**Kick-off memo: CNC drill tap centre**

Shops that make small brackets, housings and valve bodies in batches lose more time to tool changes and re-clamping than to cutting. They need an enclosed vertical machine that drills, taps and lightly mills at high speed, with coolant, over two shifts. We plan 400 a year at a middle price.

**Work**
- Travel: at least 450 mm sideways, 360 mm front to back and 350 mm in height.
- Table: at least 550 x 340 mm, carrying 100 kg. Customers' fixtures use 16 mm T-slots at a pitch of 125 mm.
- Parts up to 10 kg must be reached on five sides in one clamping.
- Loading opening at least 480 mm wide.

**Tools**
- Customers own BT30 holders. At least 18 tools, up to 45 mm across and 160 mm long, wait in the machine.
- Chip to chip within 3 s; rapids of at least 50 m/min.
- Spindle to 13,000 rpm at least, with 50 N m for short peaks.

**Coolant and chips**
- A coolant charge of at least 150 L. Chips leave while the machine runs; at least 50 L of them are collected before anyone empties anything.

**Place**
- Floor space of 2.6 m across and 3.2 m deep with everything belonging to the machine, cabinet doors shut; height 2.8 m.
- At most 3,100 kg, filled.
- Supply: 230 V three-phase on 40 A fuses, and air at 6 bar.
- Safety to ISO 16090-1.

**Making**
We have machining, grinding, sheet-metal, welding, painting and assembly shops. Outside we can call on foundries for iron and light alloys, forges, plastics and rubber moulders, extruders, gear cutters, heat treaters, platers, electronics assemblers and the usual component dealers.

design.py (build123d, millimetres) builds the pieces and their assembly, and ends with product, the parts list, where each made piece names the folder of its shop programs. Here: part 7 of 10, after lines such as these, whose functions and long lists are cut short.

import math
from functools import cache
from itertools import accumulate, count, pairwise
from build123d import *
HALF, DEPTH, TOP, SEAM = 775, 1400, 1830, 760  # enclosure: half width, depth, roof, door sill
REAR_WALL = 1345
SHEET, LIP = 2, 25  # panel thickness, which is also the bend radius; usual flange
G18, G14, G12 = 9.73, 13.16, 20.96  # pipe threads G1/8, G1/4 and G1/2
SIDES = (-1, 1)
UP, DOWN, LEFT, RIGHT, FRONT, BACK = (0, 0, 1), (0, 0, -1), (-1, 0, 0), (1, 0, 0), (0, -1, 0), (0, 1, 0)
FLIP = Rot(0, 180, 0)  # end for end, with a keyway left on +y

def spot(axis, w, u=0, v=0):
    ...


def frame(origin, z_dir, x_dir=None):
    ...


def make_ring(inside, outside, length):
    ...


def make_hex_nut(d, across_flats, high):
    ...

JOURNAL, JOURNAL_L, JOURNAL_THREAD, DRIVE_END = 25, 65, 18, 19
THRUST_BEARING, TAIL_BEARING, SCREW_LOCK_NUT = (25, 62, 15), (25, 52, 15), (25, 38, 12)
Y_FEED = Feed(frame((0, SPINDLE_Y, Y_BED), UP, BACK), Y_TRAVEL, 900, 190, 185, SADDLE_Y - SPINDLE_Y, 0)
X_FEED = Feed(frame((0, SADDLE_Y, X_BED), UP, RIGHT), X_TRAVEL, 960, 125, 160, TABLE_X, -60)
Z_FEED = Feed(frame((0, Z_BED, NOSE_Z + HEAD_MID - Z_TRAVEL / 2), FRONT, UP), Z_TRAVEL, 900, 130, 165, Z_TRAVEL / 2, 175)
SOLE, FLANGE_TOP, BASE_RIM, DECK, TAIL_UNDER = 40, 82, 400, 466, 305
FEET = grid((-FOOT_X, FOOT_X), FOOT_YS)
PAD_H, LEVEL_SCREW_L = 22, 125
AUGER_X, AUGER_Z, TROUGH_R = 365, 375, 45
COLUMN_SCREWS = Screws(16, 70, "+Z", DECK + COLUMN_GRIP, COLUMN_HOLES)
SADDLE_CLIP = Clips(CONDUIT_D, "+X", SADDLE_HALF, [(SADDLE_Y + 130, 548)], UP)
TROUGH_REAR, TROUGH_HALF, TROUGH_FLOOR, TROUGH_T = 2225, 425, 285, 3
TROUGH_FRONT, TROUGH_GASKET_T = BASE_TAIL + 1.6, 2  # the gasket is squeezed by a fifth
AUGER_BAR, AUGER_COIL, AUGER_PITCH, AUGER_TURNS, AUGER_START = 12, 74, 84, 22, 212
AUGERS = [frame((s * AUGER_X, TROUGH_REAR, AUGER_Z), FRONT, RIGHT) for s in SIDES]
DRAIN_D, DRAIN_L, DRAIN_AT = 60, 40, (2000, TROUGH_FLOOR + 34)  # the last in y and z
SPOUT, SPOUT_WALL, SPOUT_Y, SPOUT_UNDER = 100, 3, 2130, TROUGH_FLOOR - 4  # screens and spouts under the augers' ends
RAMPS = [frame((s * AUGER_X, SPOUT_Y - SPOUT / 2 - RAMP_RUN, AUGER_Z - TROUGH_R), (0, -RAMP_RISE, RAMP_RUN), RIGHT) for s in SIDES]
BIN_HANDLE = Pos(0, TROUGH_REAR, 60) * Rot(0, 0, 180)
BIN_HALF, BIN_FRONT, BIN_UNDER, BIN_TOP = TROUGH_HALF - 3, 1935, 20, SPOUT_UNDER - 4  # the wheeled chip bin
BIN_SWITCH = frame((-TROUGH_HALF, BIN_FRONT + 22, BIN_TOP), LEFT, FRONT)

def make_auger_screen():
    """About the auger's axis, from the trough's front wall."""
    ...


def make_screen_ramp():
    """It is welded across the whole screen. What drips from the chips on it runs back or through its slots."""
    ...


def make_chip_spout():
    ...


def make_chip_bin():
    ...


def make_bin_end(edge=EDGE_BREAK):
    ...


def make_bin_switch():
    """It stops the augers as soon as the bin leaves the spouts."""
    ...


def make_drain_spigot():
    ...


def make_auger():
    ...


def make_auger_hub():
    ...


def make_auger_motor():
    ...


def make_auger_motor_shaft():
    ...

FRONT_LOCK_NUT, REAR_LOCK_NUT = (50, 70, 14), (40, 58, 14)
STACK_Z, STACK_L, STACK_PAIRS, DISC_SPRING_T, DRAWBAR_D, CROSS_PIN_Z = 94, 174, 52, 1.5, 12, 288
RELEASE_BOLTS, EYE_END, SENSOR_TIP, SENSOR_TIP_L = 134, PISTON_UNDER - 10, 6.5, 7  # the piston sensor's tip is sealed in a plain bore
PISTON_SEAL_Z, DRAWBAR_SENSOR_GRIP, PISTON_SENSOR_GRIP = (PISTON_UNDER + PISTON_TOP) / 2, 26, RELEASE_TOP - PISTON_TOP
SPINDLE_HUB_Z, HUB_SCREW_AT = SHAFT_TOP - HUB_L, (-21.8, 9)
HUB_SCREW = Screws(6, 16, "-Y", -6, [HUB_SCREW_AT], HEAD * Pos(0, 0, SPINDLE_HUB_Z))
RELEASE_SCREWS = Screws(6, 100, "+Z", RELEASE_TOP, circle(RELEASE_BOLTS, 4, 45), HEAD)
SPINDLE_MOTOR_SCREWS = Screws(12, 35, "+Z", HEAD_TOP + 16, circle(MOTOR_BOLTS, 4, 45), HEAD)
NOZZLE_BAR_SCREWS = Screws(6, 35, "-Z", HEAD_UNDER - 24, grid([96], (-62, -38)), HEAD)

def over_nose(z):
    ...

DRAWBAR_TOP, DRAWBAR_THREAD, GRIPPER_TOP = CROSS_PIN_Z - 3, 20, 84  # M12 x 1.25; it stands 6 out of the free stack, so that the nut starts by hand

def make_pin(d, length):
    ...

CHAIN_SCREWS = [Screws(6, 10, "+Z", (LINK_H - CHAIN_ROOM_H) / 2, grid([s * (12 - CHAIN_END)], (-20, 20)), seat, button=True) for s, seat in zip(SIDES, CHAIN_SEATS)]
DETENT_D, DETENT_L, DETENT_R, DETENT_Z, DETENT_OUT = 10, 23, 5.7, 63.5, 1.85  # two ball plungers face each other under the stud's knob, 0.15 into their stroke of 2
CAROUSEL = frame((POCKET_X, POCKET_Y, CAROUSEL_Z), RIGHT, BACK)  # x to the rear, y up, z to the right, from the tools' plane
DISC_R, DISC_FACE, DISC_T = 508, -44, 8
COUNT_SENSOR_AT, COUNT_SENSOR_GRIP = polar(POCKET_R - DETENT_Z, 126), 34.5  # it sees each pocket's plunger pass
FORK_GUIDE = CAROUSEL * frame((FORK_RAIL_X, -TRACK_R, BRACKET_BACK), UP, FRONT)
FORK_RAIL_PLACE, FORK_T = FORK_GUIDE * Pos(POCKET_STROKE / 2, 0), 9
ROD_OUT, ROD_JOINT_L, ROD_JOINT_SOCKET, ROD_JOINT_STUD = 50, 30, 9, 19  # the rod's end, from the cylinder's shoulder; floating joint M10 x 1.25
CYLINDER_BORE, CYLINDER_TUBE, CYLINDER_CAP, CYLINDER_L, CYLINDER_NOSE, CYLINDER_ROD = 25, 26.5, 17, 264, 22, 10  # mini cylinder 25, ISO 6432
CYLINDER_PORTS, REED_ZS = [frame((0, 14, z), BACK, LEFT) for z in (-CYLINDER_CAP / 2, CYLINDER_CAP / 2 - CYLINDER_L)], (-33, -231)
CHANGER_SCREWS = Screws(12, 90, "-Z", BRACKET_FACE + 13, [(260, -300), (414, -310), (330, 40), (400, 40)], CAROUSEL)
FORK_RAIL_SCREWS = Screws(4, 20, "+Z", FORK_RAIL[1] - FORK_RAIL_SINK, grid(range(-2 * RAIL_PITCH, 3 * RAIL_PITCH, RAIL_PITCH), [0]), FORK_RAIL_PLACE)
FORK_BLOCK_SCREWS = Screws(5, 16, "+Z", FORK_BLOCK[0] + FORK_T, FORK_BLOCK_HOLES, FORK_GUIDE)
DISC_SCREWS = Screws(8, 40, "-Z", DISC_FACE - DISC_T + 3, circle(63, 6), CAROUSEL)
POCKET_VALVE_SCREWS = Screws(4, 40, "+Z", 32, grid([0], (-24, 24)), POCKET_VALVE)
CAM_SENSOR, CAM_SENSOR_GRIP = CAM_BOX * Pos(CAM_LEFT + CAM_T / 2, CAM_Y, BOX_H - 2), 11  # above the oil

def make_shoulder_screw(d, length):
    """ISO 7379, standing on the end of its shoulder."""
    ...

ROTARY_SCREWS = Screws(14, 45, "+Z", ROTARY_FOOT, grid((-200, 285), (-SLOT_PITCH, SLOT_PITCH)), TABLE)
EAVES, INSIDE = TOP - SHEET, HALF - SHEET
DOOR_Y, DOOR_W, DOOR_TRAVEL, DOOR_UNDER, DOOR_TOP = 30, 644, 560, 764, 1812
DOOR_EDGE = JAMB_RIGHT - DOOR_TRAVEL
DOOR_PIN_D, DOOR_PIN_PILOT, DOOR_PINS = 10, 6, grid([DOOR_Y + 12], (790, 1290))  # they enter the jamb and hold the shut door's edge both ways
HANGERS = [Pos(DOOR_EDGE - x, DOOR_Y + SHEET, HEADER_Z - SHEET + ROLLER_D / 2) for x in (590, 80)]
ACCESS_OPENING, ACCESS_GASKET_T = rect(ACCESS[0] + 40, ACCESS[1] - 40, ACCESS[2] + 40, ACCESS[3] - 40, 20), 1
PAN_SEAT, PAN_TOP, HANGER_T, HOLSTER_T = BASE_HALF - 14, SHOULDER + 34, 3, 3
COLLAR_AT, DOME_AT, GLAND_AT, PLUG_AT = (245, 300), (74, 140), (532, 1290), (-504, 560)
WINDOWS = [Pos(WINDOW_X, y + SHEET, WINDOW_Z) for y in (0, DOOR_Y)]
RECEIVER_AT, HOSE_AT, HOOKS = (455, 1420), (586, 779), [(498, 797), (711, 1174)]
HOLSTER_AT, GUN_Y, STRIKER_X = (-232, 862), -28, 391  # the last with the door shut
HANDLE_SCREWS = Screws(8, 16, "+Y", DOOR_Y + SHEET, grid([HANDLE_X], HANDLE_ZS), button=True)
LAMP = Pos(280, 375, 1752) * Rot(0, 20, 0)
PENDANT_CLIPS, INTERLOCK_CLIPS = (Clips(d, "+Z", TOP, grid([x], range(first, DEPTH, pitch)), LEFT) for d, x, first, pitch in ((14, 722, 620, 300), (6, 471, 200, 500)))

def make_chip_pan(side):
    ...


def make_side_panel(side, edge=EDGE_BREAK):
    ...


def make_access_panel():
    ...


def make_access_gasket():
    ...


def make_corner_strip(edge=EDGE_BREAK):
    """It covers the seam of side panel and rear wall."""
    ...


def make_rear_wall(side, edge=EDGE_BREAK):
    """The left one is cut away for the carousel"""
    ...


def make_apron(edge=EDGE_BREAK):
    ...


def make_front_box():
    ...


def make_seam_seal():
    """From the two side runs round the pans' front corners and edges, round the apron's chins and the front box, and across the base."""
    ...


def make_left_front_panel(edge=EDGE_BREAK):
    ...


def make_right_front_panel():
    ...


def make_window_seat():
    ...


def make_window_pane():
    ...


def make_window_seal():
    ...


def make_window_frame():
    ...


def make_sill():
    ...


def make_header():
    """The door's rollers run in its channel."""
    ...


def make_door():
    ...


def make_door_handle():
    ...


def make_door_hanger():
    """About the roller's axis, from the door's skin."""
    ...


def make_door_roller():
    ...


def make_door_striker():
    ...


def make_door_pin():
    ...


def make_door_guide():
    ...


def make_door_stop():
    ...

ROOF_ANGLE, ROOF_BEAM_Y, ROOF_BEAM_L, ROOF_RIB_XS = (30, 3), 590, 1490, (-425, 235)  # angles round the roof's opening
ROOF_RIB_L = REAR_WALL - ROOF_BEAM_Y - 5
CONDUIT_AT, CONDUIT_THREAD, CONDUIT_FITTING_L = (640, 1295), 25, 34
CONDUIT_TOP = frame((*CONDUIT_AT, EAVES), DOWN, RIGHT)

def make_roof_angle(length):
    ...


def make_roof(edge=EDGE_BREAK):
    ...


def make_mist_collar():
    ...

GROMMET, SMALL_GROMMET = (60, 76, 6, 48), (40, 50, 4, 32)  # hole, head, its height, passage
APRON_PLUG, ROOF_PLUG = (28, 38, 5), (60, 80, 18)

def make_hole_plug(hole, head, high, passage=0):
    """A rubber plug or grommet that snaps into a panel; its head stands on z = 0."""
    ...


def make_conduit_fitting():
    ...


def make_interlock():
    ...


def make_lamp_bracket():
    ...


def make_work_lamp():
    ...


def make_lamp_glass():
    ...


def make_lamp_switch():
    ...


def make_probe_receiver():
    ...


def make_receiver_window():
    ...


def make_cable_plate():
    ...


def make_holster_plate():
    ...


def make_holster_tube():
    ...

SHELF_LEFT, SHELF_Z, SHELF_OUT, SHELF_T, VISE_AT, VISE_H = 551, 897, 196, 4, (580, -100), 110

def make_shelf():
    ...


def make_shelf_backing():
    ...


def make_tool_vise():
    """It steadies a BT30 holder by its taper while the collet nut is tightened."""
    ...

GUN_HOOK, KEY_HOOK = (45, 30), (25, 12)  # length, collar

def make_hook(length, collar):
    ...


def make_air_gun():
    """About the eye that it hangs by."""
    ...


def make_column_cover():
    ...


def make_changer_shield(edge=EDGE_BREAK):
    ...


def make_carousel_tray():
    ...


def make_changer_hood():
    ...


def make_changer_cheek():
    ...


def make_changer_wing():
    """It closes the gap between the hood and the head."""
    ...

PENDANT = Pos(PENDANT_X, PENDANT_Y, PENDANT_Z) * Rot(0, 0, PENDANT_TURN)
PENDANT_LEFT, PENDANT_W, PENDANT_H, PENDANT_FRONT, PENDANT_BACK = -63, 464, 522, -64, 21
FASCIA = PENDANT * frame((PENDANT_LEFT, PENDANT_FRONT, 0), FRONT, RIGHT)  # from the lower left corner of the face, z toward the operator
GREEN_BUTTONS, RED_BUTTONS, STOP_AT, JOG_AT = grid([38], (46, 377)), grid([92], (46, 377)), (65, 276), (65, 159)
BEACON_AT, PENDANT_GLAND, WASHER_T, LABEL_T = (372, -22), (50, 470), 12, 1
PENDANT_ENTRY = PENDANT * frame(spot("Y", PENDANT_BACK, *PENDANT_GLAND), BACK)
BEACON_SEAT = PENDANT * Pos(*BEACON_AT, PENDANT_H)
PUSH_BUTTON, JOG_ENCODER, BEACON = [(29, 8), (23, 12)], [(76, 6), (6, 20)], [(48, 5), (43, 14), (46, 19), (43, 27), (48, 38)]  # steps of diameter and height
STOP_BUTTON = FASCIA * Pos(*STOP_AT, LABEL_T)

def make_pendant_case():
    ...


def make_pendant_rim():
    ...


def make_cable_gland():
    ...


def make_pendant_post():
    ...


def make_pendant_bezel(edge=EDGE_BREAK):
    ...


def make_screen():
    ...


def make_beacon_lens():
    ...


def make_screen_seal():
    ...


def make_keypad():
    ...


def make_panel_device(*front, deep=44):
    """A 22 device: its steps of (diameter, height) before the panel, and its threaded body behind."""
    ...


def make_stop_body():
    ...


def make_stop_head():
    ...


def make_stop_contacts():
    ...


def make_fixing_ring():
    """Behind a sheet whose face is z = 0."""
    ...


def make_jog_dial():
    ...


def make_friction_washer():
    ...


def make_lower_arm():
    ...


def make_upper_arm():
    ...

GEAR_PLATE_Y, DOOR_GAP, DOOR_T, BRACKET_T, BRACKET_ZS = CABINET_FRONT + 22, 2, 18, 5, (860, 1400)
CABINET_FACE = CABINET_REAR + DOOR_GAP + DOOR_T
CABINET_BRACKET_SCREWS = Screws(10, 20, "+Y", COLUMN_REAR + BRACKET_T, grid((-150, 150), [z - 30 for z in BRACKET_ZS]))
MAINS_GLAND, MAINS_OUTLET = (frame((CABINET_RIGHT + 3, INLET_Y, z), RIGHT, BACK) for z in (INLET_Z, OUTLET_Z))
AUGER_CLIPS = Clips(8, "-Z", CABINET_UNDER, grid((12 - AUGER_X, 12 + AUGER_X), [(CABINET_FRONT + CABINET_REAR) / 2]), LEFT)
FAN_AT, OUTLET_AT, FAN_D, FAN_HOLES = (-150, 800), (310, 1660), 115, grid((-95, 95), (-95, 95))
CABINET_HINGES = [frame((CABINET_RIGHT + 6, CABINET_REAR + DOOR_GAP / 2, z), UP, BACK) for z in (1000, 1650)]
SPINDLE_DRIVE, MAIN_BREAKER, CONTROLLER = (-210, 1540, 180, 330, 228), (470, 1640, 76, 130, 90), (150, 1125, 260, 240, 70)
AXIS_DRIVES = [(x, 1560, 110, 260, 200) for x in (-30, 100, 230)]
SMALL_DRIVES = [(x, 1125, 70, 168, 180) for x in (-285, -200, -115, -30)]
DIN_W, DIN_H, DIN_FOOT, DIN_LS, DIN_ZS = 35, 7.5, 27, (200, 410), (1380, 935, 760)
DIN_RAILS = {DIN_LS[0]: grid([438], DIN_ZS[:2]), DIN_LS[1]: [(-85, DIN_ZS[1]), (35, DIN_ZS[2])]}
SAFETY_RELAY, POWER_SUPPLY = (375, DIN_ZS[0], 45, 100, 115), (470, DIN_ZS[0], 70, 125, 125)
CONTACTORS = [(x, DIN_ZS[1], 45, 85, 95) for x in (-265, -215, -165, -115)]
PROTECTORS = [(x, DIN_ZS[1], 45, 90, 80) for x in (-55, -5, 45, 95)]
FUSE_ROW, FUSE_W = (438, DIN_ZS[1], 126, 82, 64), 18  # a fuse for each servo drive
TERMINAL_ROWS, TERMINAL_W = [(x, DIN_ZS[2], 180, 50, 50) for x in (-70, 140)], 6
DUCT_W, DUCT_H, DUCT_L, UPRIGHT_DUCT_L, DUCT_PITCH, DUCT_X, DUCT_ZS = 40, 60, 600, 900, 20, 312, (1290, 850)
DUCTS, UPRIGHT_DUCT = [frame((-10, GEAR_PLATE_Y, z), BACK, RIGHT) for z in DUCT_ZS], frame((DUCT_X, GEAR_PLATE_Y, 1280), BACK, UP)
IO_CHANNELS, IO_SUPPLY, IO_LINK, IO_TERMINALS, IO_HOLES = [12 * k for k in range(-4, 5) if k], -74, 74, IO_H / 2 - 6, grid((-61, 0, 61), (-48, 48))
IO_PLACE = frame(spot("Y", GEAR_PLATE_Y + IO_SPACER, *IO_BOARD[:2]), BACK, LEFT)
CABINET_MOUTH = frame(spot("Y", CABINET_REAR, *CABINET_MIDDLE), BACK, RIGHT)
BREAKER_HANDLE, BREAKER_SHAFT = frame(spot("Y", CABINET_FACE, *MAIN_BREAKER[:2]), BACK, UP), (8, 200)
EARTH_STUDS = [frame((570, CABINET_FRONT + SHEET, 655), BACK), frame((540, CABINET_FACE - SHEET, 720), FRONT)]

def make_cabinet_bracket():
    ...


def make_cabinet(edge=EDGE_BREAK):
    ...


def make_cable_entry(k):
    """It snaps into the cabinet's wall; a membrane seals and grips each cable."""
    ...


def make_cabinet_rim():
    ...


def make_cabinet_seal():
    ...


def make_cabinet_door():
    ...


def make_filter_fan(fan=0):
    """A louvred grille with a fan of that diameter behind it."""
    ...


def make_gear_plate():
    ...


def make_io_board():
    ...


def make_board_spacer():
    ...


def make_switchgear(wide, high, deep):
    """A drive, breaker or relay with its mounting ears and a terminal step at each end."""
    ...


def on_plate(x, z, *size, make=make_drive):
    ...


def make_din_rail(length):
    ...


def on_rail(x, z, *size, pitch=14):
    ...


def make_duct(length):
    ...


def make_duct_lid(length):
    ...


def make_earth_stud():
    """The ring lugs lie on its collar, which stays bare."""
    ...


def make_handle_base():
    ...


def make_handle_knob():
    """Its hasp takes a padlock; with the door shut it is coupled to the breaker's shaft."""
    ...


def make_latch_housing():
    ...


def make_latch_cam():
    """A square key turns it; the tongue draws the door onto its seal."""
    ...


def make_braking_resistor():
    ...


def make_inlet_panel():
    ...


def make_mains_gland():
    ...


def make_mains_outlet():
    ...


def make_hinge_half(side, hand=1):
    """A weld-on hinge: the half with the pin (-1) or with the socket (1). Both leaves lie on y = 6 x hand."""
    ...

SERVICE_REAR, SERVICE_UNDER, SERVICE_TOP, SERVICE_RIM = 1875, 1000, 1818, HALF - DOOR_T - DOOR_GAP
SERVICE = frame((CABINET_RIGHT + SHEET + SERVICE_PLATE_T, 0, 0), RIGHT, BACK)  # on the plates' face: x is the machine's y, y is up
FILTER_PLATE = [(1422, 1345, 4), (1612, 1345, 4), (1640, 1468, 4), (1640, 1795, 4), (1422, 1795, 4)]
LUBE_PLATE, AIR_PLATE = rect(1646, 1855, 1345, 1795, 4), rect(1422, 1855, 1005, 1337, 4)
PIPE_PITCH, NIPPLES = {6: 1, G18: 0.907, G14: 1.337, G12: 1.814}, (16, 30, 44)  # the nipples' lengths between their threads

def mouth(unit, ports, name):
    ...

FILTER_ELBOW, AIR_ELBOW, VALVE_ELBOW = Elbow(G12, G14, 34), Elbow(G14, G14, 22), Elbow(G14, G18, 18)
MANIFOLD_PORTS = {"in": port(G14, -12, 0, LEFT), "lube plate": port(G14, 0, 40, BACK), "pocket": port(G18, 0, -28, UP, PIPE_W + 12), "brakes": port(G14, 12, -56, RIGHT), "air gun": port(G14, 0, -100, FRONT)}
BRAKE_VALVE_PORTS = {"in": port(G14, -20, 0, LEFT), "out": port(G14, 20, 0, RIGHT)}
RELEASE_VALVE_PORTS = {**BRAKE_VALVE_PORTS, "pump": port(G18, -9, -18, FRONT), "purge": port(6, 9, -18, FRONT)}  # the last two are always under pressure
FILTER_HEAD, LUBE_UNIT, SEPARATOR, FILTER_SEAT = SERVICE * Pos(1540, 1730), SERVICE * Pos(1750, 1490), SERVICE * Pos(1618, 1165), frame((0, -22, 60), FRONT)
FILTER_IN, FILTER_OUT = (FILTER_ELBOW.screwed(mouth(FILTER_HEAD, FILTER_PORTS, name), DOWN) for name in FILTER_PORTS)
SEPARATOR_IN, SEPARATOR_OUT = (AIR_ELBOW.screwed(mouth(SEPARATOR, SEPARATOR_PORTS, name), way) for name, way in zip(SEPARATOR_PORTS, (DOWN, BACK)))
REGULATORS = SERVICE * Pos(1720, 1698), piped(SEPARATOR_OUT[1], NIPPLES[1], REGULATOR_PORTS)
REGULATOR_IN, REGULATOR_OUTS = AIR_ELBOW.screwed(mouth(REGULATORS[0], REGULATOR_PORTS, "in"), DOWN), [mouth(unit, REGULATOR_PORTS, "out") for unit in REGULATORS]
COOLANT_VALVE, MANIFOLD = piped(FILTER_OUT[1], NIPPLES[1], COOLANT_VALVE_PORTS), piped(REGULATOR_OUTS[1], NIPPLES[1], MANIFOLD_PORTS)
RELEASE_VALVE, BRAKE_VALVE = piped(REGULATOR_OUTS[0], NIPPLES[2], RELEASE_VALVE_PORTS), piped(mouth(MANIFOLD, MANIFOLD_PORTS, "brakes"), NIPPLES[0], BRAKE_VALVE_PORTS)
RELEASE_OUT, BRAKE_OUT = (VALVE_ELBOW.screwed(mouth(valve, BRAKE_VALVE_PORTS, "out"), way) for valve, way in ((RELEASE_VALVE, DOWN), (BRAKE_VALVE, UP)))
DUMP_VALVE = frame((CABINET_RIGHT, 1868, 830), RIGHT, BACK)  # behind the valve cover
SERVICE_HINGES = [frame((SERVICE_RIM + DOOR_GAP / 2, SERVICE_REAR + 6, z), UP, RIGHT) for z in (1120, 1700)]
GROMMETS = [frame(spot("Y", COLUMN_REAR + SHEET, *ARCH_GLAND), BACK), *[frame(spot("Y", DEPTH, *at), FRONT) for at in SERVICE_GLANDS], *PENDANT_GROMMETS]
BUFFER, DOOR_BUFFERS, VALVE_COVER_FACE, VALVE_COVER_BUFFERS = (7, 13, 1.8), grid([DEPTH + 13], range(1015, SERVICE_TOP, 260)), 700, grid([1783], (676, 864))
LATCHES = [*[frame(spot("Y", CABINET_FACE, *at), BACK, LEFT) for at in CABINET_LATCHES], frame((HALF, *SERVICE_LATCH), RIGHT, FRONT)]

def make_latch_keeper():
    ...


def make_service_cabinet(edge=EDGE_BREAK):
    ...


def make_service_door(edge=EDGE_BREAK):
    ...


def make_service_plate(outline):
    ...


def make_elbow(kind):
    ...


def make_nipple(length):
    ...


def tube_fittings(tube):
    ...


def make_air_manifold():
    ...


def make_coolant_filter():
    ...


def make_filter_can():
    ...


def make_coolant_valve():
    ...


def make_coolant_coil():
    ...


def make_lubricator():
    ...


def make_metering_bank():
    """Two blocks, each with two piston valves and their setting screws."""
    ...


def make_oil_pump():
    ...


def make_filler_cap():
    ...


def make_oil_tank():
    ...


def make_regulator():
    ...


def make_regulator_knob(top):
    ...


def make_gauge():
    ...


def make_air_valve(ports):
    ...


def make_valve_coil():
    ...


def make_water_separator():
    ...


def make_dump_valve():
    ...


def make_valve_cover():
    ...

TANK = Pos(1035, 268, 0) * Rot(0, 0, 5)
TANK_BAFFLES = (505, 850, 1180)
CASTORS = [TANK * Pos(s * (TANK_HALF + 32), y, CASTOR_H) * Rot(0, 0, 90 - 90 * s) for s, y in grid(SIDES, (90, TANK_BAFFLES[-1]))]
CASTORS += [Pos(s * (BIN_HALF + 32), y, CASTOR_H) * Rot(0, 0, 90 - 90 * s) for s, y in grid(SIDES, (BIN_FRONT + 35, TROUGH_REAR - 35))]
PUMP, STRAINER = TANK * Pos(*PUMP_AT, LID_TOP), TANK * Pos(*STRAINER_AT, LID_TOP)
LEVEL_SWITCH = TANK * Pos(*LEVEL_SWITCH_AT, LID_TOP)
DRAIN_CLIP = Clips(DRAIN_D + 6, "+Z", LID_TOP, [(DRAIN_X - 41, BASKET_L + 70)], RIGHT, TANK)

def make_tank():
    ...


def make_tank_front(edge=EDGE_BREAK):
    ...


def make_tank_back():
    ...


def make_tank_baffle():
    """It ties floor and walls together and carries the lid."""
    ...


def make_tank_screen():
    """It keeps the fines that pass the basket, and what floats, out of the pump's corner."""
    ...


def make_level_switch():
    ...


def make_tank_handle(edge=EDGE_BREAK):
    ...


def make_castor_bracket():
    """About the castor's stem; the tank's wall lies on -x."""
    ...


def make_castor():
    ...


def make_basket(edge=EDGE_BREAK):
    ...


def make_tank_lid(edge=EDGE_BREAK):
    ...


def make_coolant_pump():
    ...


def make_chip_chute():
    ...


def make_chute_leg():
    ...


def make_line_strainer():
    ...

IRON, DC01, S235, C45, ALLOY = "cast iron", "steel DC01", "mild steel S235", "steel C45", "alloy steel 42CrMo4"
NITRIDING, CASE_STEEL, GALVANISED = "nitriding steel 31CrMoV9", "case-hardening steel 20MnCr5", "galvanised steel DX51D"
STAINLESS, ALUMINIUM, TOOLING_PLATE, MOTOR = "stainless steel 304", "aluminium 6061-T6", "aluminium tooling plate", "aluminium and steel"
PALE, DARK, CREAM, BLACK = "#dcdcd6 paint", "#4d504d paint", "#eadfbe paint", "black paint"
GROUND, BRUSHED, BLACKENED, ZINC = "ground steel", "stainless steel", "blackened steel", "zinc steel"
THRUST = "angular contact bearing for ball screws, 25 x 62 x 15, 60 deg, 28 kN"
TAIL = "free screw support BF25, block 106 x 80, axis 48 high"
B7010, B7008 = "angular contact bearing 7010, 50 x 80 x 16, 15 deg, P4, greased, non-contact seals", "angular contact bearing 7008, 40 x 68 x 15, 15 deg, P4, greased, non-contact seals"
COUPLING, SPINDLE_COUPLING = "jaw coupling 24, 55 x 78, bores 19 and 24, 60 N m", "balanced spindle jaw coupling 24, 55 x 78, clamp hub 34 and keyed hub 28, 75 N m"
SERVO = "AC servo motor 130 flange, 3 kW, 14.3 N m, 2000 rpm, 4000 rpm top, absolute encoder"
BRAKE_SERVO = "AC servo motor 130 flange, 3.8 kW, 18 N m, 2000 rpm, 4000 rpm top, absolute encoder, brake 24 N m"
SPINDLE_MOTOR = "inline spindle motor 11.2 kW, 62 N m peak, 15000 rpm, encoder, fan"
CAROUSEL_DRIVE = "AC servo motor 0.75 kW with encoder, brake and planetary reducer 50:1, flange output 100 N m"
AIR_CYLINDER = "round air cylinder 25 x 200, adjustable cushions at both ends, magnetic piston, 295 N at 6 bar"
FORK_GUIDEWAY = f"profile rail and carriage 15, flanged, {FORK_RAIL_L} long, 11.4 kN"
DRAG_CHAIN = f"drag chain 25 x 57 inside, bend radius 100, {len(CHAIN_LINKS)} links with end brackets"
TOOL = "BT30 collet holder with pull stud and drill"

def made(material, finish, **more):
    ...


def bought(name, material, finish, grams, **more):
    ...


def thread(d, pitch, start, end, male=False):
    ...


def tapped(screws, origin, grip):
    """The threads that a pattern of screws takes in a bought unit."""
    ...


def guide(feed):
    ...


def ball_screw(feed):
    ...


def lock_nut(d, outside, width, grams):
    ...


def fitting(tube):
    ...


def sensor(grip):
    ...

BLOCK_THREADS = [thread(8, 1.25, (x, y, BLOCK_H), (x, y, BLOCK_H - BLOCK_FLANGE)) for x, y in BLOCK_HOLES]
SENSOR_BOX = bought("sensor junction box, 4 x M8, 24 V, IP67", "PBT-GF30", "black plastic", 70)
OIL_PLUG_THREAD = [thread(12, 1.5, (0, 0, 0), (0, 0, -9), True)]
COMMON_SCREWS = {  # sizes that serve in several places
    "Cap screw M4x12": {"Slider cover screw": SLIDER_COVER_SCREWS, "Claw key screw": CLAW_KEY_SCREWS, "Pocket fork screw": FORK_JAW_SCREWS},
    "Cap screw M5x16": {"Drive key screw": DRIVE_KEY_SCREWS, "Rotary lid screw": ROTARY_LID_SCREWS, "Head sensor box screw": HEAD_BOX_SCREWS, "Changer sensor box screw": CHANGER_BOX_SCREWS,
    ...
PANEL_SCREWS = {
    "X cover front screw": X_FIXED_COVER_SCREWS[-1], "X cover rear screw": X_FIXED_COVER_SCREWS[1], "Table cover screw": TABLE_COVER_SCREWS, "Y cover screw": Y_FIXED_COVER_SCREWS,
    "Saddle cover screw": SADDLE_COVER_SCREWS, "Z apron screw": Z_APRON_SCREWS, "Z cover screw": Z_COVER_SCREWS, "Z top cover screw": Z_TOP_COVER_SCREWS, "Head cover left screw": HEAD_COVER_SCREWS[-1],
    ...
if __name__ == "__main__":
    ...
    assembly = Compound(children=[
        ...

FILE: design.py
        frame((TROUGH_HALF - TROUGH_T, *DRAIN_AT), RIGHT) * make_drain_spigot(),  # Drain spigot
        *[Pos(s * AUGER_X, TROUGH_FRONT + TROUGH_T, AUGER_Z) * make_auger_screen() for s in SIDES],  # Auger screen
        *[place * make_screen_ramp() for place in RAMPS],  # Screen ramp
        *[Pos(s * AUGER_X, SPOUT_Y, SPOUT_UNDER) * make_chip_spout() for s in SIDES],  # Chip spout
        make_chip_bin(),  # Chip bin
        *[Pos(0, y) * make_bin_end() for y in (BIN_FRONT, TROUGH_REAR - SHEET)],  # Bin end
        BIN_SWITCH * make_bin_switch(),  # Bin switch
        *[place * Pos(0, 0, AUGER_START) * make_auger() for place in AUGERS],  # Auger
        *[place * make_auger_hub() for place in AUGERS],  # Auger hub
        *[place * make_auger_motor() for place in AUGERS],  # Auger motor case
        *[place * make_auger_motor_shaft() for place in AUGERS],  # Auger motor shaft

        make_chip_pan(-1),  # Left chip pan
        make_chip_pan(1),  # Right chip pan
        make_rear_wall(-1),  # Left rear wall
        make_rear_wall(1),  # Right rear wall
        make_side_panel(-1),  # Left side panel
        make_side_panel(1),  # Right side panel
        *[Pos(s * (HALF + SHEET / 2), 0, 0) * make_corner_strip() for s in SIDES],  # Corner strip
        *[Pos(x, 0) * make_access_panel() for x in (ACCESS_GASKET_T - INSIDE, INSIDE - ACCESS_GASKET_T - SHEET)],  # Access panel
        *[Pos(x, 0) * make_access_gasket() for x in (-INSIDE, INSIDE - ACCESS_GASKET_T)],  # Access gasket
        *[place * make_hole_plug(*SMALL_GROMMET) for place in GROMMETS],  # Grommet
        make_apron(),  # Apron
        frame(spot("Y", 0, *PLUG_AT), FRONT) * make_hole_plug(*APRON_PLUG),  # Apron plug
        make_front_box(),  # Front box
        make_seam_seal(),  # Seam seal
        make_left_front_panel(),  # Left front panel
        make_right_front_panel(),  # Right front panel
        WINDOWS[0] * make_window_seat(),  # Window seat
        *[place * make_window_pane() for place in WINDOWS],  # Window pane
        *[place * make_window_seal() for place in WINDOWS],  # Window seal
        *[place * make_window_frame() for place in WINDOWS],  # Window frame
        make_sill(),  # Sill
        make_header(),  # Header
        make_door(),  # Door
        WINDOWS[1] * make_window_seat(),  # Door window seat
        make_door_handle(),  # Door handle
        *[place * make_door_hanger() for place in HANGERS],  # Door hanger
        *[place * make_door_roller() for place in HANGERS],  # Door roller
        Pos(STRIKER_X - DOOR_TRAVEL, DOOR_Y + 2 * SHEET, DOOR_TOP) * make_door_striker(),  # Door striker
        *[frame((DOOR_EDGE, y, z), RIGHT) * make_door_pin() for y, z in DOOR_PINS],  # Door pin
        make_door_guide(),  # Door guide
        make_door_stop(),  # Door stop
        make_roof(),  # Roof
        frame((-ROOF_BEAM_L / 2, ROOF_BEAM_Y, EAVES), RIGHT, FRONT) * make_roof_angle(ROOF_BEAM_L),  # Roof beam
        *[frame((x, ROOF_BEAM_Y, EAVES), BACK, DOWN) * make_roof_angle(ROOF_RIB_L) for x in ROOF_RIB_XS],  # Roof rib
        Pos(*COLLAR_AT, TOP) * make_mist_collar(),  # Mist collar
        Pos(*DOME_AT, TOP) * make_hole_plug(*ROOF_PLUG),  # Roof plug
        Pos(*GLAND_AT, TOP) * make_hole_plug(*GROMMET),  # Roof grommet
        CONDUIT_TOP * make_conduit_fitting(),  # Conduit fitting
        Pos(*CONDUIT_AT, TOP) * make_hex_nut(CONDUIT_THREAD, 30, 4),  # Conduit nut
        make_interlock(),  # Door interlock
        make_lamp_bracket(),  # Lamp bracket
        LAMP * make_work_lamp(),  # Work lamp
        LAMP * make_lamp_glass(),  # Lamp glass
        LAMP * make_lamp_switch(),  # Lamp switch
        frame(spot("Y", REAR_WALL, *RECEIVER_AT), FRONT, RIGHT) * make_probe_receiver(),  # Probe receiver
        frame(spot("Y", REAR_WALL, *RECEIVER_AT), FRONT, RIGHT) * make_receiver_window(),  # Receiver window
        make_cable_plate(),  # Cable plate
        make_holster_plate(),  # Holster plate
        frame(spot("Y", -HOLSTER_T, *HOLSTER_AT), FRONT) * make_holster_tube(),  # Holster tube
        make_shelf(),  # Shelf
        make_shelf_backing(),  # Shelf backing
        Pos(*VISE_AT, SHELF_Z - SHELF_T) * make_tool_vise(),  # Tool vise
        frame(spot("Y", 0, *HOOKS[0]), FRONT) * make_hook(*GUN_HOOK),  # Gun hook
        frame(spot("Y", 0, *HOOKS[1]), FRONT) * make_hook(*KEY_HOOK),  # Key hook
        Pos(spot("Y", GUN_Y, *HOOKS[0])) * make_air_gun(),  # Air gun
        make_column_cover(),  # Column cover
        make_changer_shield(),  # Changer shield
        make_carousel_tray(),  # Carousel tray
        make_changer_hood(),  # Changer hood
        make_changer_cheek(),  # Changer cheek
        make_changer_wing(),  # Changer wing

        make_lower_arm(),  # Lower pendant arm
        make_upper_arm(),  # Upper pendant arm
        PENDANT * FLIP * make_friction_washer(),  # Friction washer
        PENDANT * make_pendant_case(),  # Pendant case
        FASCIA * make_pendant_rim(),  # Pendant rim
        PENDANT * make_pendant_post(),  # Pendant post
        PENDANT * frame((0, 0, SHEET), DOWN) * make_shoulder_screw(12, 30),  # Lower pivot screw
        PENDANT * Pos(0, 0, PENDANT_H - 10) * make_shoulder_screw(12, 20),  # Upper pivot screw
        FASCIA * make_pendant_bezel(),  # Pendant bezel
        FASCIA * make_keypad(),  # Keypad
        FASCIA * make_screen(),  # Screen
        FASCIA * make_screen_seal(),  # Screen seal
        *[FASCIA * Pos(*at) * make_panel_device(*PUSH_BUTTON) for at in GREEN_BUTTONS],  # Green button
        *[FASCIA * Pos(*at) * make_panel_device(*PUSH_BUTTON) for at in RED_BUTTONS],  # Red button
        FASCIA * Pos(*STOP_AT) * make_ring(22.3, 60, LABEL_T),  # Emergency stop label
        STOP_BUTTON * make_stop_body(),  # Emergency stop body
        FASCIA * Pos(*STOP_AT) * make_fixing_ring(),  # Emergency stop nut
        STOP_BUTTON * make_stop_contacts(),  # Emergency stop contacts
        STOP_BUTTON * make_stop_head(),  # Emergency stop head
        FASCIA * Pos(*JOG_AT) * make_panel_device(*JOG_ENCODER),  # Jog encoder
        FASCIA * Pos(*JOG_AT) * make_jog_dial(),  # Jog dial
        BEACON_SEAT * make_panel_device(*BEACON, deep=18),  # Beacon
        BEACON_SEAT * make_beacon_lens(),  # Beacon lens
        PENDANT_ENTRY * make_cable_gland(),  # Pendant gland
        *[place * make_fixing_ring() for place in (BEACON_SEAT, PENDANT_ENTRY, BREAKER_HANDLE, *LATCHES, *[FASCIA * Pos(*at) for at in (*GREEN_BUTTONS, *RED_BUTTONS, JOG_AT)])],  # Fixing ring

        *[Pos(0, 0, z) * make_cabinet_bracket() for z in BRACKET_ZS],  # Cabinet bracket
        make_cabinet(),  # Cabinet
        CABINET_MOUTH * Pos(0, 0, -SHEET) * make_cabinet_rim(),  # Cabinet rim
        make_cable_entry(0),  # Upper cable entry
        make_cable_entry(1),  # Lower cable entry
        *[place * make_earth_stud() for place in EARTH_STUDS],  # Earth stud
        *[place * Pos(0, 0, 3) * make_hex_nut(6, 10, 5.2) for place in EARTH_STUDS],  # Earth nut
        *[place * make_hinge_half(-1) for place in CABINET_HINGES],  # Cabinet hinge pin
        *[place * make_hinge_half(1) for place in CABINET_HINGES],  # Cabinet hinge socket
        make_cabinet_door(),  # Cabinet door
        CABINET_MOUTH * make_cabinet_seal(),  # Cabinet door seal
        *[place * make_latch_housing() for place in LATCHES],  # Latch housing
        *[place * make_latch_cam() for place in LATCHES],  # Latch cam
        BREAKER_HANDLE * make_handle_base(),  # Breaker handle base
        BREAKER_HANDLE * make_handle_knob(),  # Breaker handle
        frame(spot("Y", CABINET_FACE, *FAN_AT), BACK, LEFT) * make_filter_fan(FAN_D),  # Filter fan
        frame(spot("Y", CABINET_FACE, *OUTLET_AT), BACK, LEFT) * make_filter_fan(),  # Outlet filter
        make_gear_plate(),  # Gear plate
        on_plate(*SPINDLE_DRIVE),  # Spindle drive
        *[on_plate(*unit) for unit in AXIS_DRIVES],  # Axis drive
        *[on_plate(*unit) for unit in SMALL_DRIVES],  # Small servo drive
        on_plate(*MAIN_BREAKER, make=make_switchgear),  # Main breaker
        frame(spot("Y", GEAR_PLATE_Y + MAIN_BREAKER[4], *MAIN_BREAKER[:2]), BACK) * make_pin(*BREAKER_SHAFT),  # Breaker shaft

        on_plate(*CONTROLLER),  # Controller
        *[Pos(x, GEAR_PLATE_Y, z) * make_din_rail(DIN_LS[0]) for x, z in DIN_RAILS[DIN_LS[0]]],  # Top-hat rail
        *[Pos(x, GEAR_PLATE_Y, z) * make_din_rail(DIN_LS[1]) for x, z in DIN_RAILS[DIN_LS[1]]],  # Long top-hat rail
        *[place * make_duct(DUCT_L) for place in DUCTS],  # Wire duct
        UPRIGHT_DUCT * make_duct(UPRIGHT_DUCT_L),  # Upright duct
        *[place * make_duct_lid(DUCT_L) for place in DUCTS],  # Duct lid
        UPRIGHT_DUCT * make_duct_lid(UPRIGHT_DUCT_L),  # Upright duct lid
        *[on_rail(*unit) for unit in PROTECTORS],  # Circuit protector
        *[on_rail(*unit) for unit in CONTACTORS],  # Contactor
        on_rail(*FUSE_ROW, pitch=FUSE_W),  # Fuse row
        on_rail(*POWER_SUPPLY),  # Power supply
        on_rail(*SAFETY_RELAY),  # Safety relay
        *[on_rail(*unit, pitch=TERMINAL_W) for unit in TERMINAL_ROWS],  # Terminal row
        *[IO_PLACE * Pos(x, y) * make_board_spacer() for x, y in IO_HOLES],  # Board spacer
        IO_PLACE * make_io_board(),  # IO board
        make_braking_resistor(),  # Braking resistor
        make_inlet_panel(),  # Mains inlet
        MAINS_GLAND * make_mains_gland(),  # Mains gland
        MAINS_OUTLET * make_mains_outlet(),  # Mains outlet

        make_service_cabinet(),  # Service cabinet
        make_latch_keeper(),  # Latch keeper
        *[place * make_hinge_half(-1, -1) for place in SERVICE_HINGES],  # Service hinge pin
        *[place * make_hinge_half(1, -1) for place in SERVICE_HINGES],  # Service hinge socket
        make_service_door(),  # Service door
        SERVICE * make_service_plate(FILTER_PLATE),  # Filter plate
        SERVICE * make_service_plate(LUBE_PLATE),  # Lube plate
        SERVICE * make_service_plate(AIR_PLATE),  # Air plate
        FILTER_HEAD * make_coolant_filter(),  # Coolant filter head
        FILTER_HEAD * FILTER_SEAT * make_filter_can(),  # Coolant filter can
        COOLANT_VALVE * make_coolant_valve(),  # Coolant valve
        COOLANT_VALVE * make_coolant_coil(),  # Coolant valve coil
        LUBE_UNIT * make_lubricator(),  # Lubricator
        LUBE_UNIT * make_oil_tank(),  # Oil tank
        LUBE_UNIT * make_oil_pump(),  # Oil pump
        LUBE_UNIT * make_metering_bank(),  # Metering bank
        LUBE_UNIT * make_filler_cap(),  # Filler cap
        SEPARATOR * make_water_separator(),  # Water separator
        *[place * make_regulator() for place in REGULATORS],  # Air regulator
        *[place * make_gauge() for place in REGULATORS],  # Air gauge
        REGULATORS[0] * make_regulator_knob(66),  # Spindle air knob
        REGULATORS[1] * make_regulator_knob(108),  # Main air knob
        MANIFOLD * make_air_manifold(),  # Air manifold
        RELEASE_VALVE * make_air_valve(RELEASE_VALVE_PORTS),  # Release valve
        RELEASE_VALVE * make_valve_coil(),  # Release valve coil
        BRAKE_VALVE * make_air_valve(BRAKE_VALVE_PORTS),  # Brake valve
        BRAKE_VALVE * Rot(0, 0, 180) * make_valve_coil(),  # Brake valve coil
        *[place * make_elbow(FILTER_ELBOW) for place, outlet in (FILTER_IN, FILTER_OUT)],  # Filter elbow
        *[place * make_elbow(AIR_ELBOW) for place, outlet in (SEPARATOR_IN, SEPARATOR_OUT, REGULATOR_IN)],  # Air elbow
        *[place * make_elbow(VALVE_ELBOW) for place, outlet in (RELEASE_OUT, BRAKE_OUT)],  # Valve elbow
        mouth(MANIFOLD, MANIFOLD_PORTS, "brakes") * make_nipple(NIPPLES[0]),  # Short nipple
        *[place * make_nipple(NIPPLES[1]) for place in (FILTER_OUT[1], SEPARATOR_OUT[1], REGULATOR_OUTS[1])],  # Nipple
        REGULATOR_OUTS[0] * make_nipple(NIPPLES[2]),  # Long nipple
        *tube_fittings(4),  # Tube fitting 4
        *tube_fittings(6),  # Tube fitting 6
        *tube_fittings(8),  # Tube fitting 8
        *tube_fittings(10),  # Tube fitting 10
        *tube_fittings(12),  # Tube fitting 12
        *[frame((x, *at), RIGHT) * make_hole_plug(*BUFFER) for x, holes in ((SERVICE_RIM, DOOR_BUFFERS), (VALVE_COVER_FACE, VALVE_COVER_BUFFERS)) for at in holes],  # Rubber buffer
        DUMP_VALVE * make_dump_valve(),  # Dump valve
        make_valve_cover(),  # Valve cover

        TANK * make_tank(),  # Tank
        TANK * make_tank_front(),  # Tank front
        TANK * make_tank_back(),  # Tank back
        TANK * make_tank_screen(),  # Tank screen
        *[TANK * Pos(0, y) * make_tank_baffle() for y in TANK_BAFFLES],  # Tank baffle
        *DRAIN_CLIP.copies(),  # Drain hose clip
        *[place * make_tank_handle() for place in (TANK, BIN_HANDLE)],  # Tank handle
        *[place * make_castor_bracket() for place in CASTORS],  # Castor bracket
        *[place * make_castor() for place in CASTORS],  # Castor
        TANK * make_basket(),  # Chip basket
        TANK * make_tank_lid(),  # Tank lid
        PUMP * make_coolant_pump(),  # Coolant pump
        LEVEL_SWITCH * make_level_switch(),  # Level switch
        TANK * make_chip_chute(),  # Chip chute
        TANK * make_chute_leg(),  # Chute leg
        STRAINER * make_line_strainer(),  # Line strainer

        *COLUMN_SCREWS.copies(),  # Column screw
        *RELEASE_SCREWS.copies(),  # Release screw
        *SPINDLE_MOTOR_SCREWS.copies(),  # Spindle motor screw
        *NOZZLE_BAR_SCREWS.copies(),  # Nozzle bar screw
        *CHANGER_SCREWS.copies(),  # Changer screw
        *FORK_RAIL_SCREWS.copies(),  # Fork rail screw
        *ROTARY_SCREWS.copies(),  # Rotary screw
        *HANDLE_SCREWS.copies(),  # Handle screw
        *CABINET_BRACKET_SCREWS.copies(),  # Cabinet bracket screw
        *POCKET_VALVE_SCREWS.copies(),  # Pocket valve screw
        *[screw for pattern in CHAIN_SCREWS for screw in pattern.copies()],  # Chain screw
        *[screw for pattern in COMMON_SCREWS["Cap screw M4x12"].values() for screw in pattern.copies()],  # Cap screw M4x12
        *[screw for pattern in COMMON_SCREWS["Cap screw M5x16"].values() for screw in pattern.copies()],  # Cap screw M5x16
        *[screw for pattern in COMMON_SCREWS["Cap screw M6x16"].values() for screw in pattern.copies()],  # Cap screw M6x16
        *[screw for pattern in COMMON_SCREWS["Cap screw M6x25"].values() for screw in pattern.copies()],  # Cap screw M6x25
        *[screw for pattern in COMMON_SCREWS["Cap screw M6x30"].values() for screw in pattern.copies()],  # Cap screw M6x30
        *[screw for pattern in COMMON_SCREWS["Cap screw M5x30"].values() for screw in pattern.copies()],  # Cap screw M5x30
        *[screw for pattern in COMMON_SCREWS["Cap screw M8x20"].values() for screw in pattern.copies()],  # Cap screw M8x20
        *[screw for pattern in COMMON_SCREWS["Cap screw M8x25"].values() for screw in pattern.copies()],  # Cap screw M8x25
        *[screw for pattern in COMMON_SCREWS["Cap screw M8x40"].values() for screw in pattern.copies()],  # Cap screw M8x40
        *[screw for pattern in COMMON_SCREWS["Cap screw M10x40"].values() for screw in pattern.copies()],  # Cap screw M10x40
        *[screw for pattern in COMMON_SCREWS["Tail screw"].values() for screw in pattern.copies()],  # Tail screw
        *[screw for pattern in COMMON_SCREWS["Button screw M4x8"].values() for screw in pattern.copies()],  # Button screw M4x8
        *[screw for pattern in COMMON_SCREWS["Button screw M5x8"].values() for screw in pattern.copies()],  # Button screw M5x8
        *[screw for pattern in COMMON_SCREWS["Button screw M5x16"].values() for screw in pattern.copies()],  # Button screw M5x16
        *[screw for pattern in PANEL_SCREWS.values() for screw in pattern.copies()],  # Panel screw
    ])

    screws = {
        "Column screw": COLUMN_SCREWS, "Release screw": RELEASE_SCREWS, "Spindle motor screw": SPINDLE_MOTOR_SCREWS, "Nozzle bar screw": NOZZLE_BAR_SCREWS, "Changer screw": CHANGER_SCREWS, "Rotary screw": ROTARY_SCREWS,
        "Handle screw": HANDLE_SCREWS, "Cabinet bracket screw": CABINET_BRACKET_SCREWS, "Pocket valve screw": POCKET_VALVE_SCREWS, "Fork rail screw": FORK_RAIL_SCREWS,
    }
    pieces = {
        "Base": made(IRON, DARK, threads=[thread(24, 3, (x, y, FLANGE_TOP), (x, y, SOLE)) for x, y in FEET]),
        "Levelling pad": made(C45, ZINC),
        "Levelling screw": made(C45, BLACKENED, threads=[thread(24, 3, (0, 0, 13), (0, 0, LEVEL_SCREW_L - 16), True)]),
        "Levelling nut": {"bought": "ISO4035 M24"},
        "Column": made(IRON, DARK),
        "Column dowel": {"bought": "ISO2338 12x50"},
        "Saddle": made(IRON, DARK),
        "Table": made(IRON, GROUND),
        "Block screw cap": bought("brass cap for a counterbore of 14", "brass", "brass", 3),
        "Yoke screw cap": bought("brass cap for a counterbore of 17", "brass", "brass", 5),
        "X rail": bought(guide(X_FEED), "bearing steel", GROUND, round(3.2 * X_FEED.rail)),
        "X guide block": bought(guide(X_FEED), "bearing steel", GROUND, 800, threads=BLOCK_THREADS),
        "Metering block": bought("oil metering block, 5 outlets of 0.1 cm3, tube 4", "aluminium", "aluminium", 85),
        "X ball screw": bought(ball_screw(X_FEED), "bearing steel", "bright steel", round(6.3 * X_FEED.thread), threads=[thread(JOURNAL, 1.5, (0, 0, -JOURNAL_L), (0, 0, JOURNAL_THREAD - JOURNAL_L), True)]),
        "X ball nut": bought(ball_screw(X_FEED), "bearing steel", "grey steel", 827),
        "Nut yoke": made(C45, BLACKENED),
        "Motor mount": made(IRON, DARK),
        "Thrust bearing outer ring": bought(THRUST, "bearing steel", GROUND, 110),
        "Thrust bearing inner ring": bought(THRUST, "bearing steel", GROUND, 130),
        "Bearing cap": made(C45, BLACKENED),
        "Bearing spacer": made(C45, GROUND),
        "Screw lock nut": lock_nut(*SCREW_LOCK_NUT, 57),
        "Bumper": bought("ball screw bumper 66 x 34 x 25", "rubber PU", "black rubber", 50),
        "Tail housing": bought(TAIL, C45, BLACKENED, 1272),
        "Tail bearing": bought(TAIL, "bearing steel", GROUND, 134),
        "Screw hub": bought(COUPLING, "steel", "steel", 531),
        "Coupling spider": bought(COUPLING, "rubber PU", "red rubber", 21),
        "Servo hub": bought(COUPLING, "steel", "steel", 500),
        "X and Y motor case": bought(SERVO, MOTOR, BLACK, 9570),
        "X and Y motor shaft": bought(SERVO, C45, "steel", 1100),
        "Y and Z rail": bought(guide(Y_FEED), "bearing steel", GROUND, round(3.2 * Y_FEED.rail)),
        "Y and Z guide block": bought(guide(Y_FEED), "bearing steel", GROUND, 800, threads=BLOCK_THREADS),
        "Y ball screw": bought(ball_screw(Y_FEED), "bearing steel", "bright steel", round(6.3 * Y_FEED.thread), threads=[thread(JOURNAL, 1.5, (0, 0, -JOURNAL_L), (0, 0, JOURNAL_THREAD - JOURNAL_L), True)]),
        "Y ball nut": bought(ball_screw(Y_FEED), "bearing steel", "grey steel", 827),
        "Z ball screw": bought(ball_screw(Z_FEED), "bearing steel", "bright steel", round(6.3 * Z_FEED.thread), threads=[thread(JOURNAL, 1.5, (0, 0, -JOURNAL_L), (0, 0, JOURNAL_THREAD - JOURNAL_L), True)]),
        "Z ball nut": bought(ball_screw(Z_FEED), "bearing steel", "grey steel", 827),
        "Z motor case": bought(BRAKE_SERVO, MOTOR, BLACK, 14000),
        "Z motor shaft": bought(BRAKE_SERVO, C45, "steel", 1100),
        "X fixed cover": made(STAINLESS, BRUSHED),
        "X middle cover": made(STAINLESS, BRUSHED),
        "Table cover": made(STAINLESS, BRUSHED),
        "Table wiper": bought("self-adhesive way wiper 18, 316 long", "rubber NBR", "black rubber", 20),
        "Saddle wiper": bought("self-adhesive way wiper 10, 458 long", "rubber NBR", "black rubber", 16),
        "Y fixed cover": made(STAINLESS, BRUSHED),
        "Y middle cover": made(STAINLESS, BRUSHED),
        "Glide film": bought("self-adhesive slide film 0.5 x 270 x 408", "UHMW-PE", "black plastic", 52),
        "Glide shoe": bought("self-adhesive corner glider for way covers 25 x 25, legs 6 and 4, 40 long", "UHMW-PE", "black plastic", 8),
        "Arch wiper": bought("self-adhesive way wiper 25, 474 long", "rubber NBR", "black rubber", 42),
        "Arch guard": made(DC01, DARK),
        "Lip cushion": bought("rubber U-profile 14 x 12 for an edge of 2, 300 long, 50 Shore A", "rubber NBR", "black rubber", 52),
        "Cover slipper": made("acetal (POM)", "black plastic"),
        "Track buffer": bought("self-adhesive buffer 20 x 14 x 6, 80 Shore A", "rubber PU", "black rubber", 2),
        "Saddle front cover": made(STAINLESS, BRUSHED),
        "Saddle rear cover": made(STAINLESS, BRUSHED),
        "Z apron": made(STAINLESS, BRUSHED),
        "Z cover": made(STAINLESS, BRUSHED),
        "Z top cover": made(STAINLESS, BRUSHED),
        "Head": made(IRON, DARK),
        "Head cover": made(DC01, DARK),
        "Head cover side": made(DC01, DARK),
        "Head lid": made(DC01, DARK),
        "Spindle housing": made(ALLOY, GROUND),
        "Nose cap": made(C45, BLACKENED),
        "Nose cap plug": bought("sealing plug 3 x 4", "stainless steel", BRUSHED, 0.2),
        "Spindle shaft": made(CASE_STEEL, GROUND),
        "Drive key": made(ALLOY, BLACKENED),
        "Front bearing outer ring": bought(B7010, "bearing steel", GROUND, 117),
        "Front bearing inner ring": bought(B7010, "bearing steel", GROUND, 143),
        "Outer spacer": made(ALLOY, GROUND),
        "Inner spacer": made(ALLOY, GROUND),
        "Front lock nut": lock_nut(*FRONT_LOCK_NUT, 190),
        "Rear bearing outer ring": bought(B7008, "bearing steel", GROUND, 86),
        "Rear bearing inner ring": bought(B7008, "bearing steel", GROUND, 105),
        "Rear lock nut": lock_nut(*REAR_LOCK_NUT, 140),
        "Drawbar": made(ALLOY, GROUND, threads=[thread(DRAWBAR_D, 1.25, (0, 0, DRAWBAR_TOP - DRAWBAR_THREAD), (0, 0, DRAWBAR_TOP), True)]),
        "Gripper ball": {"bought": "BALL 6"},
        "Disc spring stack": bought("disc spring stack, 52 nested pairs of DIN 2093 A 25 x 12.2 x 1.5, greased, free length 184.6, 285 N/mm", "spring steel", BLACKENED, 458),
        "Drawbar nut": made(ALLOY, BLACKENED, threads=[thread(DRAWBAR_D, 1.25, (0, 0, STACK_Z + STACK_L), (0, 0, STACK_Z + STACK_L + DRAWBAR_THREAD))]),
        "Cross pin": bought("hardened dowel pin 10 m6 x 70, ISO 8734, 60 HRC", "bearing steel 100Cr6", GROUND, 43),
        "Release base": made(ALUMINIUM, "aluminium"),
        "Piston guide pin": {"bought": "ISO2338 4x10"},
        "Drawbar sensor": sensor(DRAWBAR_SENSOR_GRIP),
        "Release spring": bought("wave spring 100 x 92, free length 34", "spring steel", "steel", 45),
        "Release piston": made(ALLOY, GROUND),
        "Piston outer seal": {"bought": "ORING 114.5x3"},
        "Piston inner seal": {"bought": "ORING 47.5x3"},
        "Release cylinder": made(ALUMINIUM, "aluminium"),
        "Air seal": bought("O-ring 4 x 1.5", "rubber NBR", "black rubber", 0.04),
        "Piston sensor": {**sensor(PISTON_SENSOR_GRIP - SENSOR_TIP_L), "bought": "pressure-proof inductive sensor M8 x 1, sealing tip 6.5, 100 bar, PNP, 24 V"},
        "Sensor box": SENSOR_BOX,
        "Spindle hub": bought(SPINDLE_COUPLING, "steel", "steel", 400, threads=tapped(HUB_SCREW, over_nose(SPINDLE_HUB_Z), 6.75)),
        "Spindle coupling spider": bought(SPINDLE_COUPLING, "rubber PU", "red rubber", 21),
        "Spindle motor hub": bought(SPINDLE_COUPLING, "steel", "steel", 450),
        "Spindle motor case": bought(SPINDLE_MOTOR, MOTOR, BLACK, 42000),
        "Spindle motor shaft": bought(SPINDLE_MOTOR, C45, "steel", 1700),
        "Tool holder": bought(TOOL, "alloy steel", GROUND, 600),
        "Nozzle bar": made(ALUMINIUM, "aluminium"),
        "Coolant nozzle": bought("jointed coolant nozzle G1/4", "acetal (POM)", "blue plastic", 15, threads=[thread(G14, 1.337, (0, 0, 0), (0, 0, 8), True)]),
        "Chain mast": made(DC01, DARK),
        "Chain bracket": made(S235, PALE),
        "Chain fixed end": bought(DRAG_CHAIN, "PA6-GF30", "black plastic", 40),
        "Chain link": bought(DRAG_CHAIN, "PA6-GF30", "black plastic", 38),
        "Chain moving end": bought(DRAG_CHAIN, "PA6-GF30", "black plastic", 40),
        "Chain clamp": bought("strain relief clamp for a drag chain 57 wide, with rubber insert", "PA6", "black plastic", 35),
        "Saddle cable clip": SADDLE_CLIP.bought,
        "Pendant cable clip": PENDANT_CLIPS.bought,
        "Interlock cable clip": INTERLOCK_CLIPS.bought,
        "Auger cable clip": AUGER_CLIPS.bought,
        "Changer bracket": made(IRON, DARK),
        "Track ring": made(ALUMINIUM, "aluminium"),
        "Plunger striker": made(ALLOY, BLACKENED),
        "Carousel sensor": sensor(COUNT_SENSOR_GRIP),
        "Carousel drive case": bought(CAROUSEL_DRIVE, MOTOR, BLACK, 6500),
        "Carousel drive flange": bought(CAROUSEL_DRIVE, C45, "steel", 1400, threads=tapped(DISC_SCREWS, CAROUSEL, DISC_T - DISC_FACE - 22)),
        "Carousel hub": made(ALUMINIUM, "aluminium"),
        "Carousel disc": made(TOOLING_PLATE, "white paint"),
        "Pocket": made("PA6-GF30", "black plastic"),
        "Pocket plunger": bought("spring ball plunger M10 x 23, ball 6, stroke 2, 57 to 104 N, thread lock patch", "steel", BLACKENED, 9, threads=[thread(DETENT_D, 1.5, (0, 0, 0), (0, 0, DETENT_L), True)]),
        "Fork rail": bought(FORK_GUIDEWAY, "bearing steel", GROUND, 385),
        "Fork guide block": bought(FORK_GUIDEWAY, "bearing steel", GROUND, 170, threads=tapped(FORK_BLOCK_SCREWS, FORK_GUIDE, FORK_T)),
        "Rod joint": bought("floating joint M10 x 1.25 for a cylinder's rod, 0.5 of offset and 5 deg", "steel", ZINC, 70, threads=[
            thread(CYLINDER_ROD, 1.25, (0, 0, 0), (0, 0, ROD_JOINT_SOCKET + 1)), thread(CYLINDER_ROD, 1.25, (0, 0, ROD_JOINT_L), (0, 0, ROD_JOINT_L + ROD_JOINT_STUD), True)]),
        "Pocket fork": made(C45, BLACKENED),
        "Pocket fork jaw": made(C45, BLACKENED),
        "Pocket cylinder": bought(AIR_CYLINDER, "stainless steel 304 and aluminium", "aluminium", 261, threads=[
            thread(CYLINDER_NOSE, 1.5, (0, 0, 0), (0, 0, 22), True), *[thread(G18, 0.907, port.position, (port * Pos(0, 0, -8)).position) for port in CYLINDER_PORTS]]),
        "Pocket cylinder rod": bought(AIR_CYLINDER, "stainless steel", "chrome", 199, threads=[thread(10, 1.25, (0, 0, 28), (0, 0, ROD_OUT), True)]),
        "Cylinder fitting": {**fitting(6), "bought": "one-way flow control valve G1/8 for tube 6, meter-out", "grams": 22},
        "Cylinder switch": bought("reed switch 24 V on a snap clip for a cylinder of 25", "PA6", "black plastic", 9),
        "Pocket valve": bought("solenoid valve 5/2, 24 V 2 W, with silencers and push-in ports for tube 6", "aluminium", "#2b87b8 paint", 220),
        "Cam box": made(IRON, DARK),
        "Arm bush": bought("bronze bush 30 x 38 x 70", "bronze CuSn12", "bronze", 260),
        "Arm seal": bought("rod seal 30 x 40 x 7, U-cup for stroke and swivel, 1 m/s", "rubber NBR", "black rubber", 4),
        "Arm wiper": bought("metal-cased rod wiper 30 x 40 x 5/7", "rubber PU", "black rubber", 7),
        "Oil breather": bought("filler plug M12 x 1.5 with breather and sealing ring", "brass", "brass", 28, threads=OIL_PLUG_THREAD),
        "Cam motor seal": {"bought": "ORING 50x2"},
        "Oil plug": bought("screw plug M12 x 1.5 with sealing ring", "steel", ZINC, 20, threads=OIL_PLUG_THREAD),
        "Oil sight glass": bought("oil sight plug M12 x 1.5", "PC", "clear", 4, threads=OIL_PLUG_THREAD),
        "Cam sensor": sensor(CAM_SENSOR_GRIP),
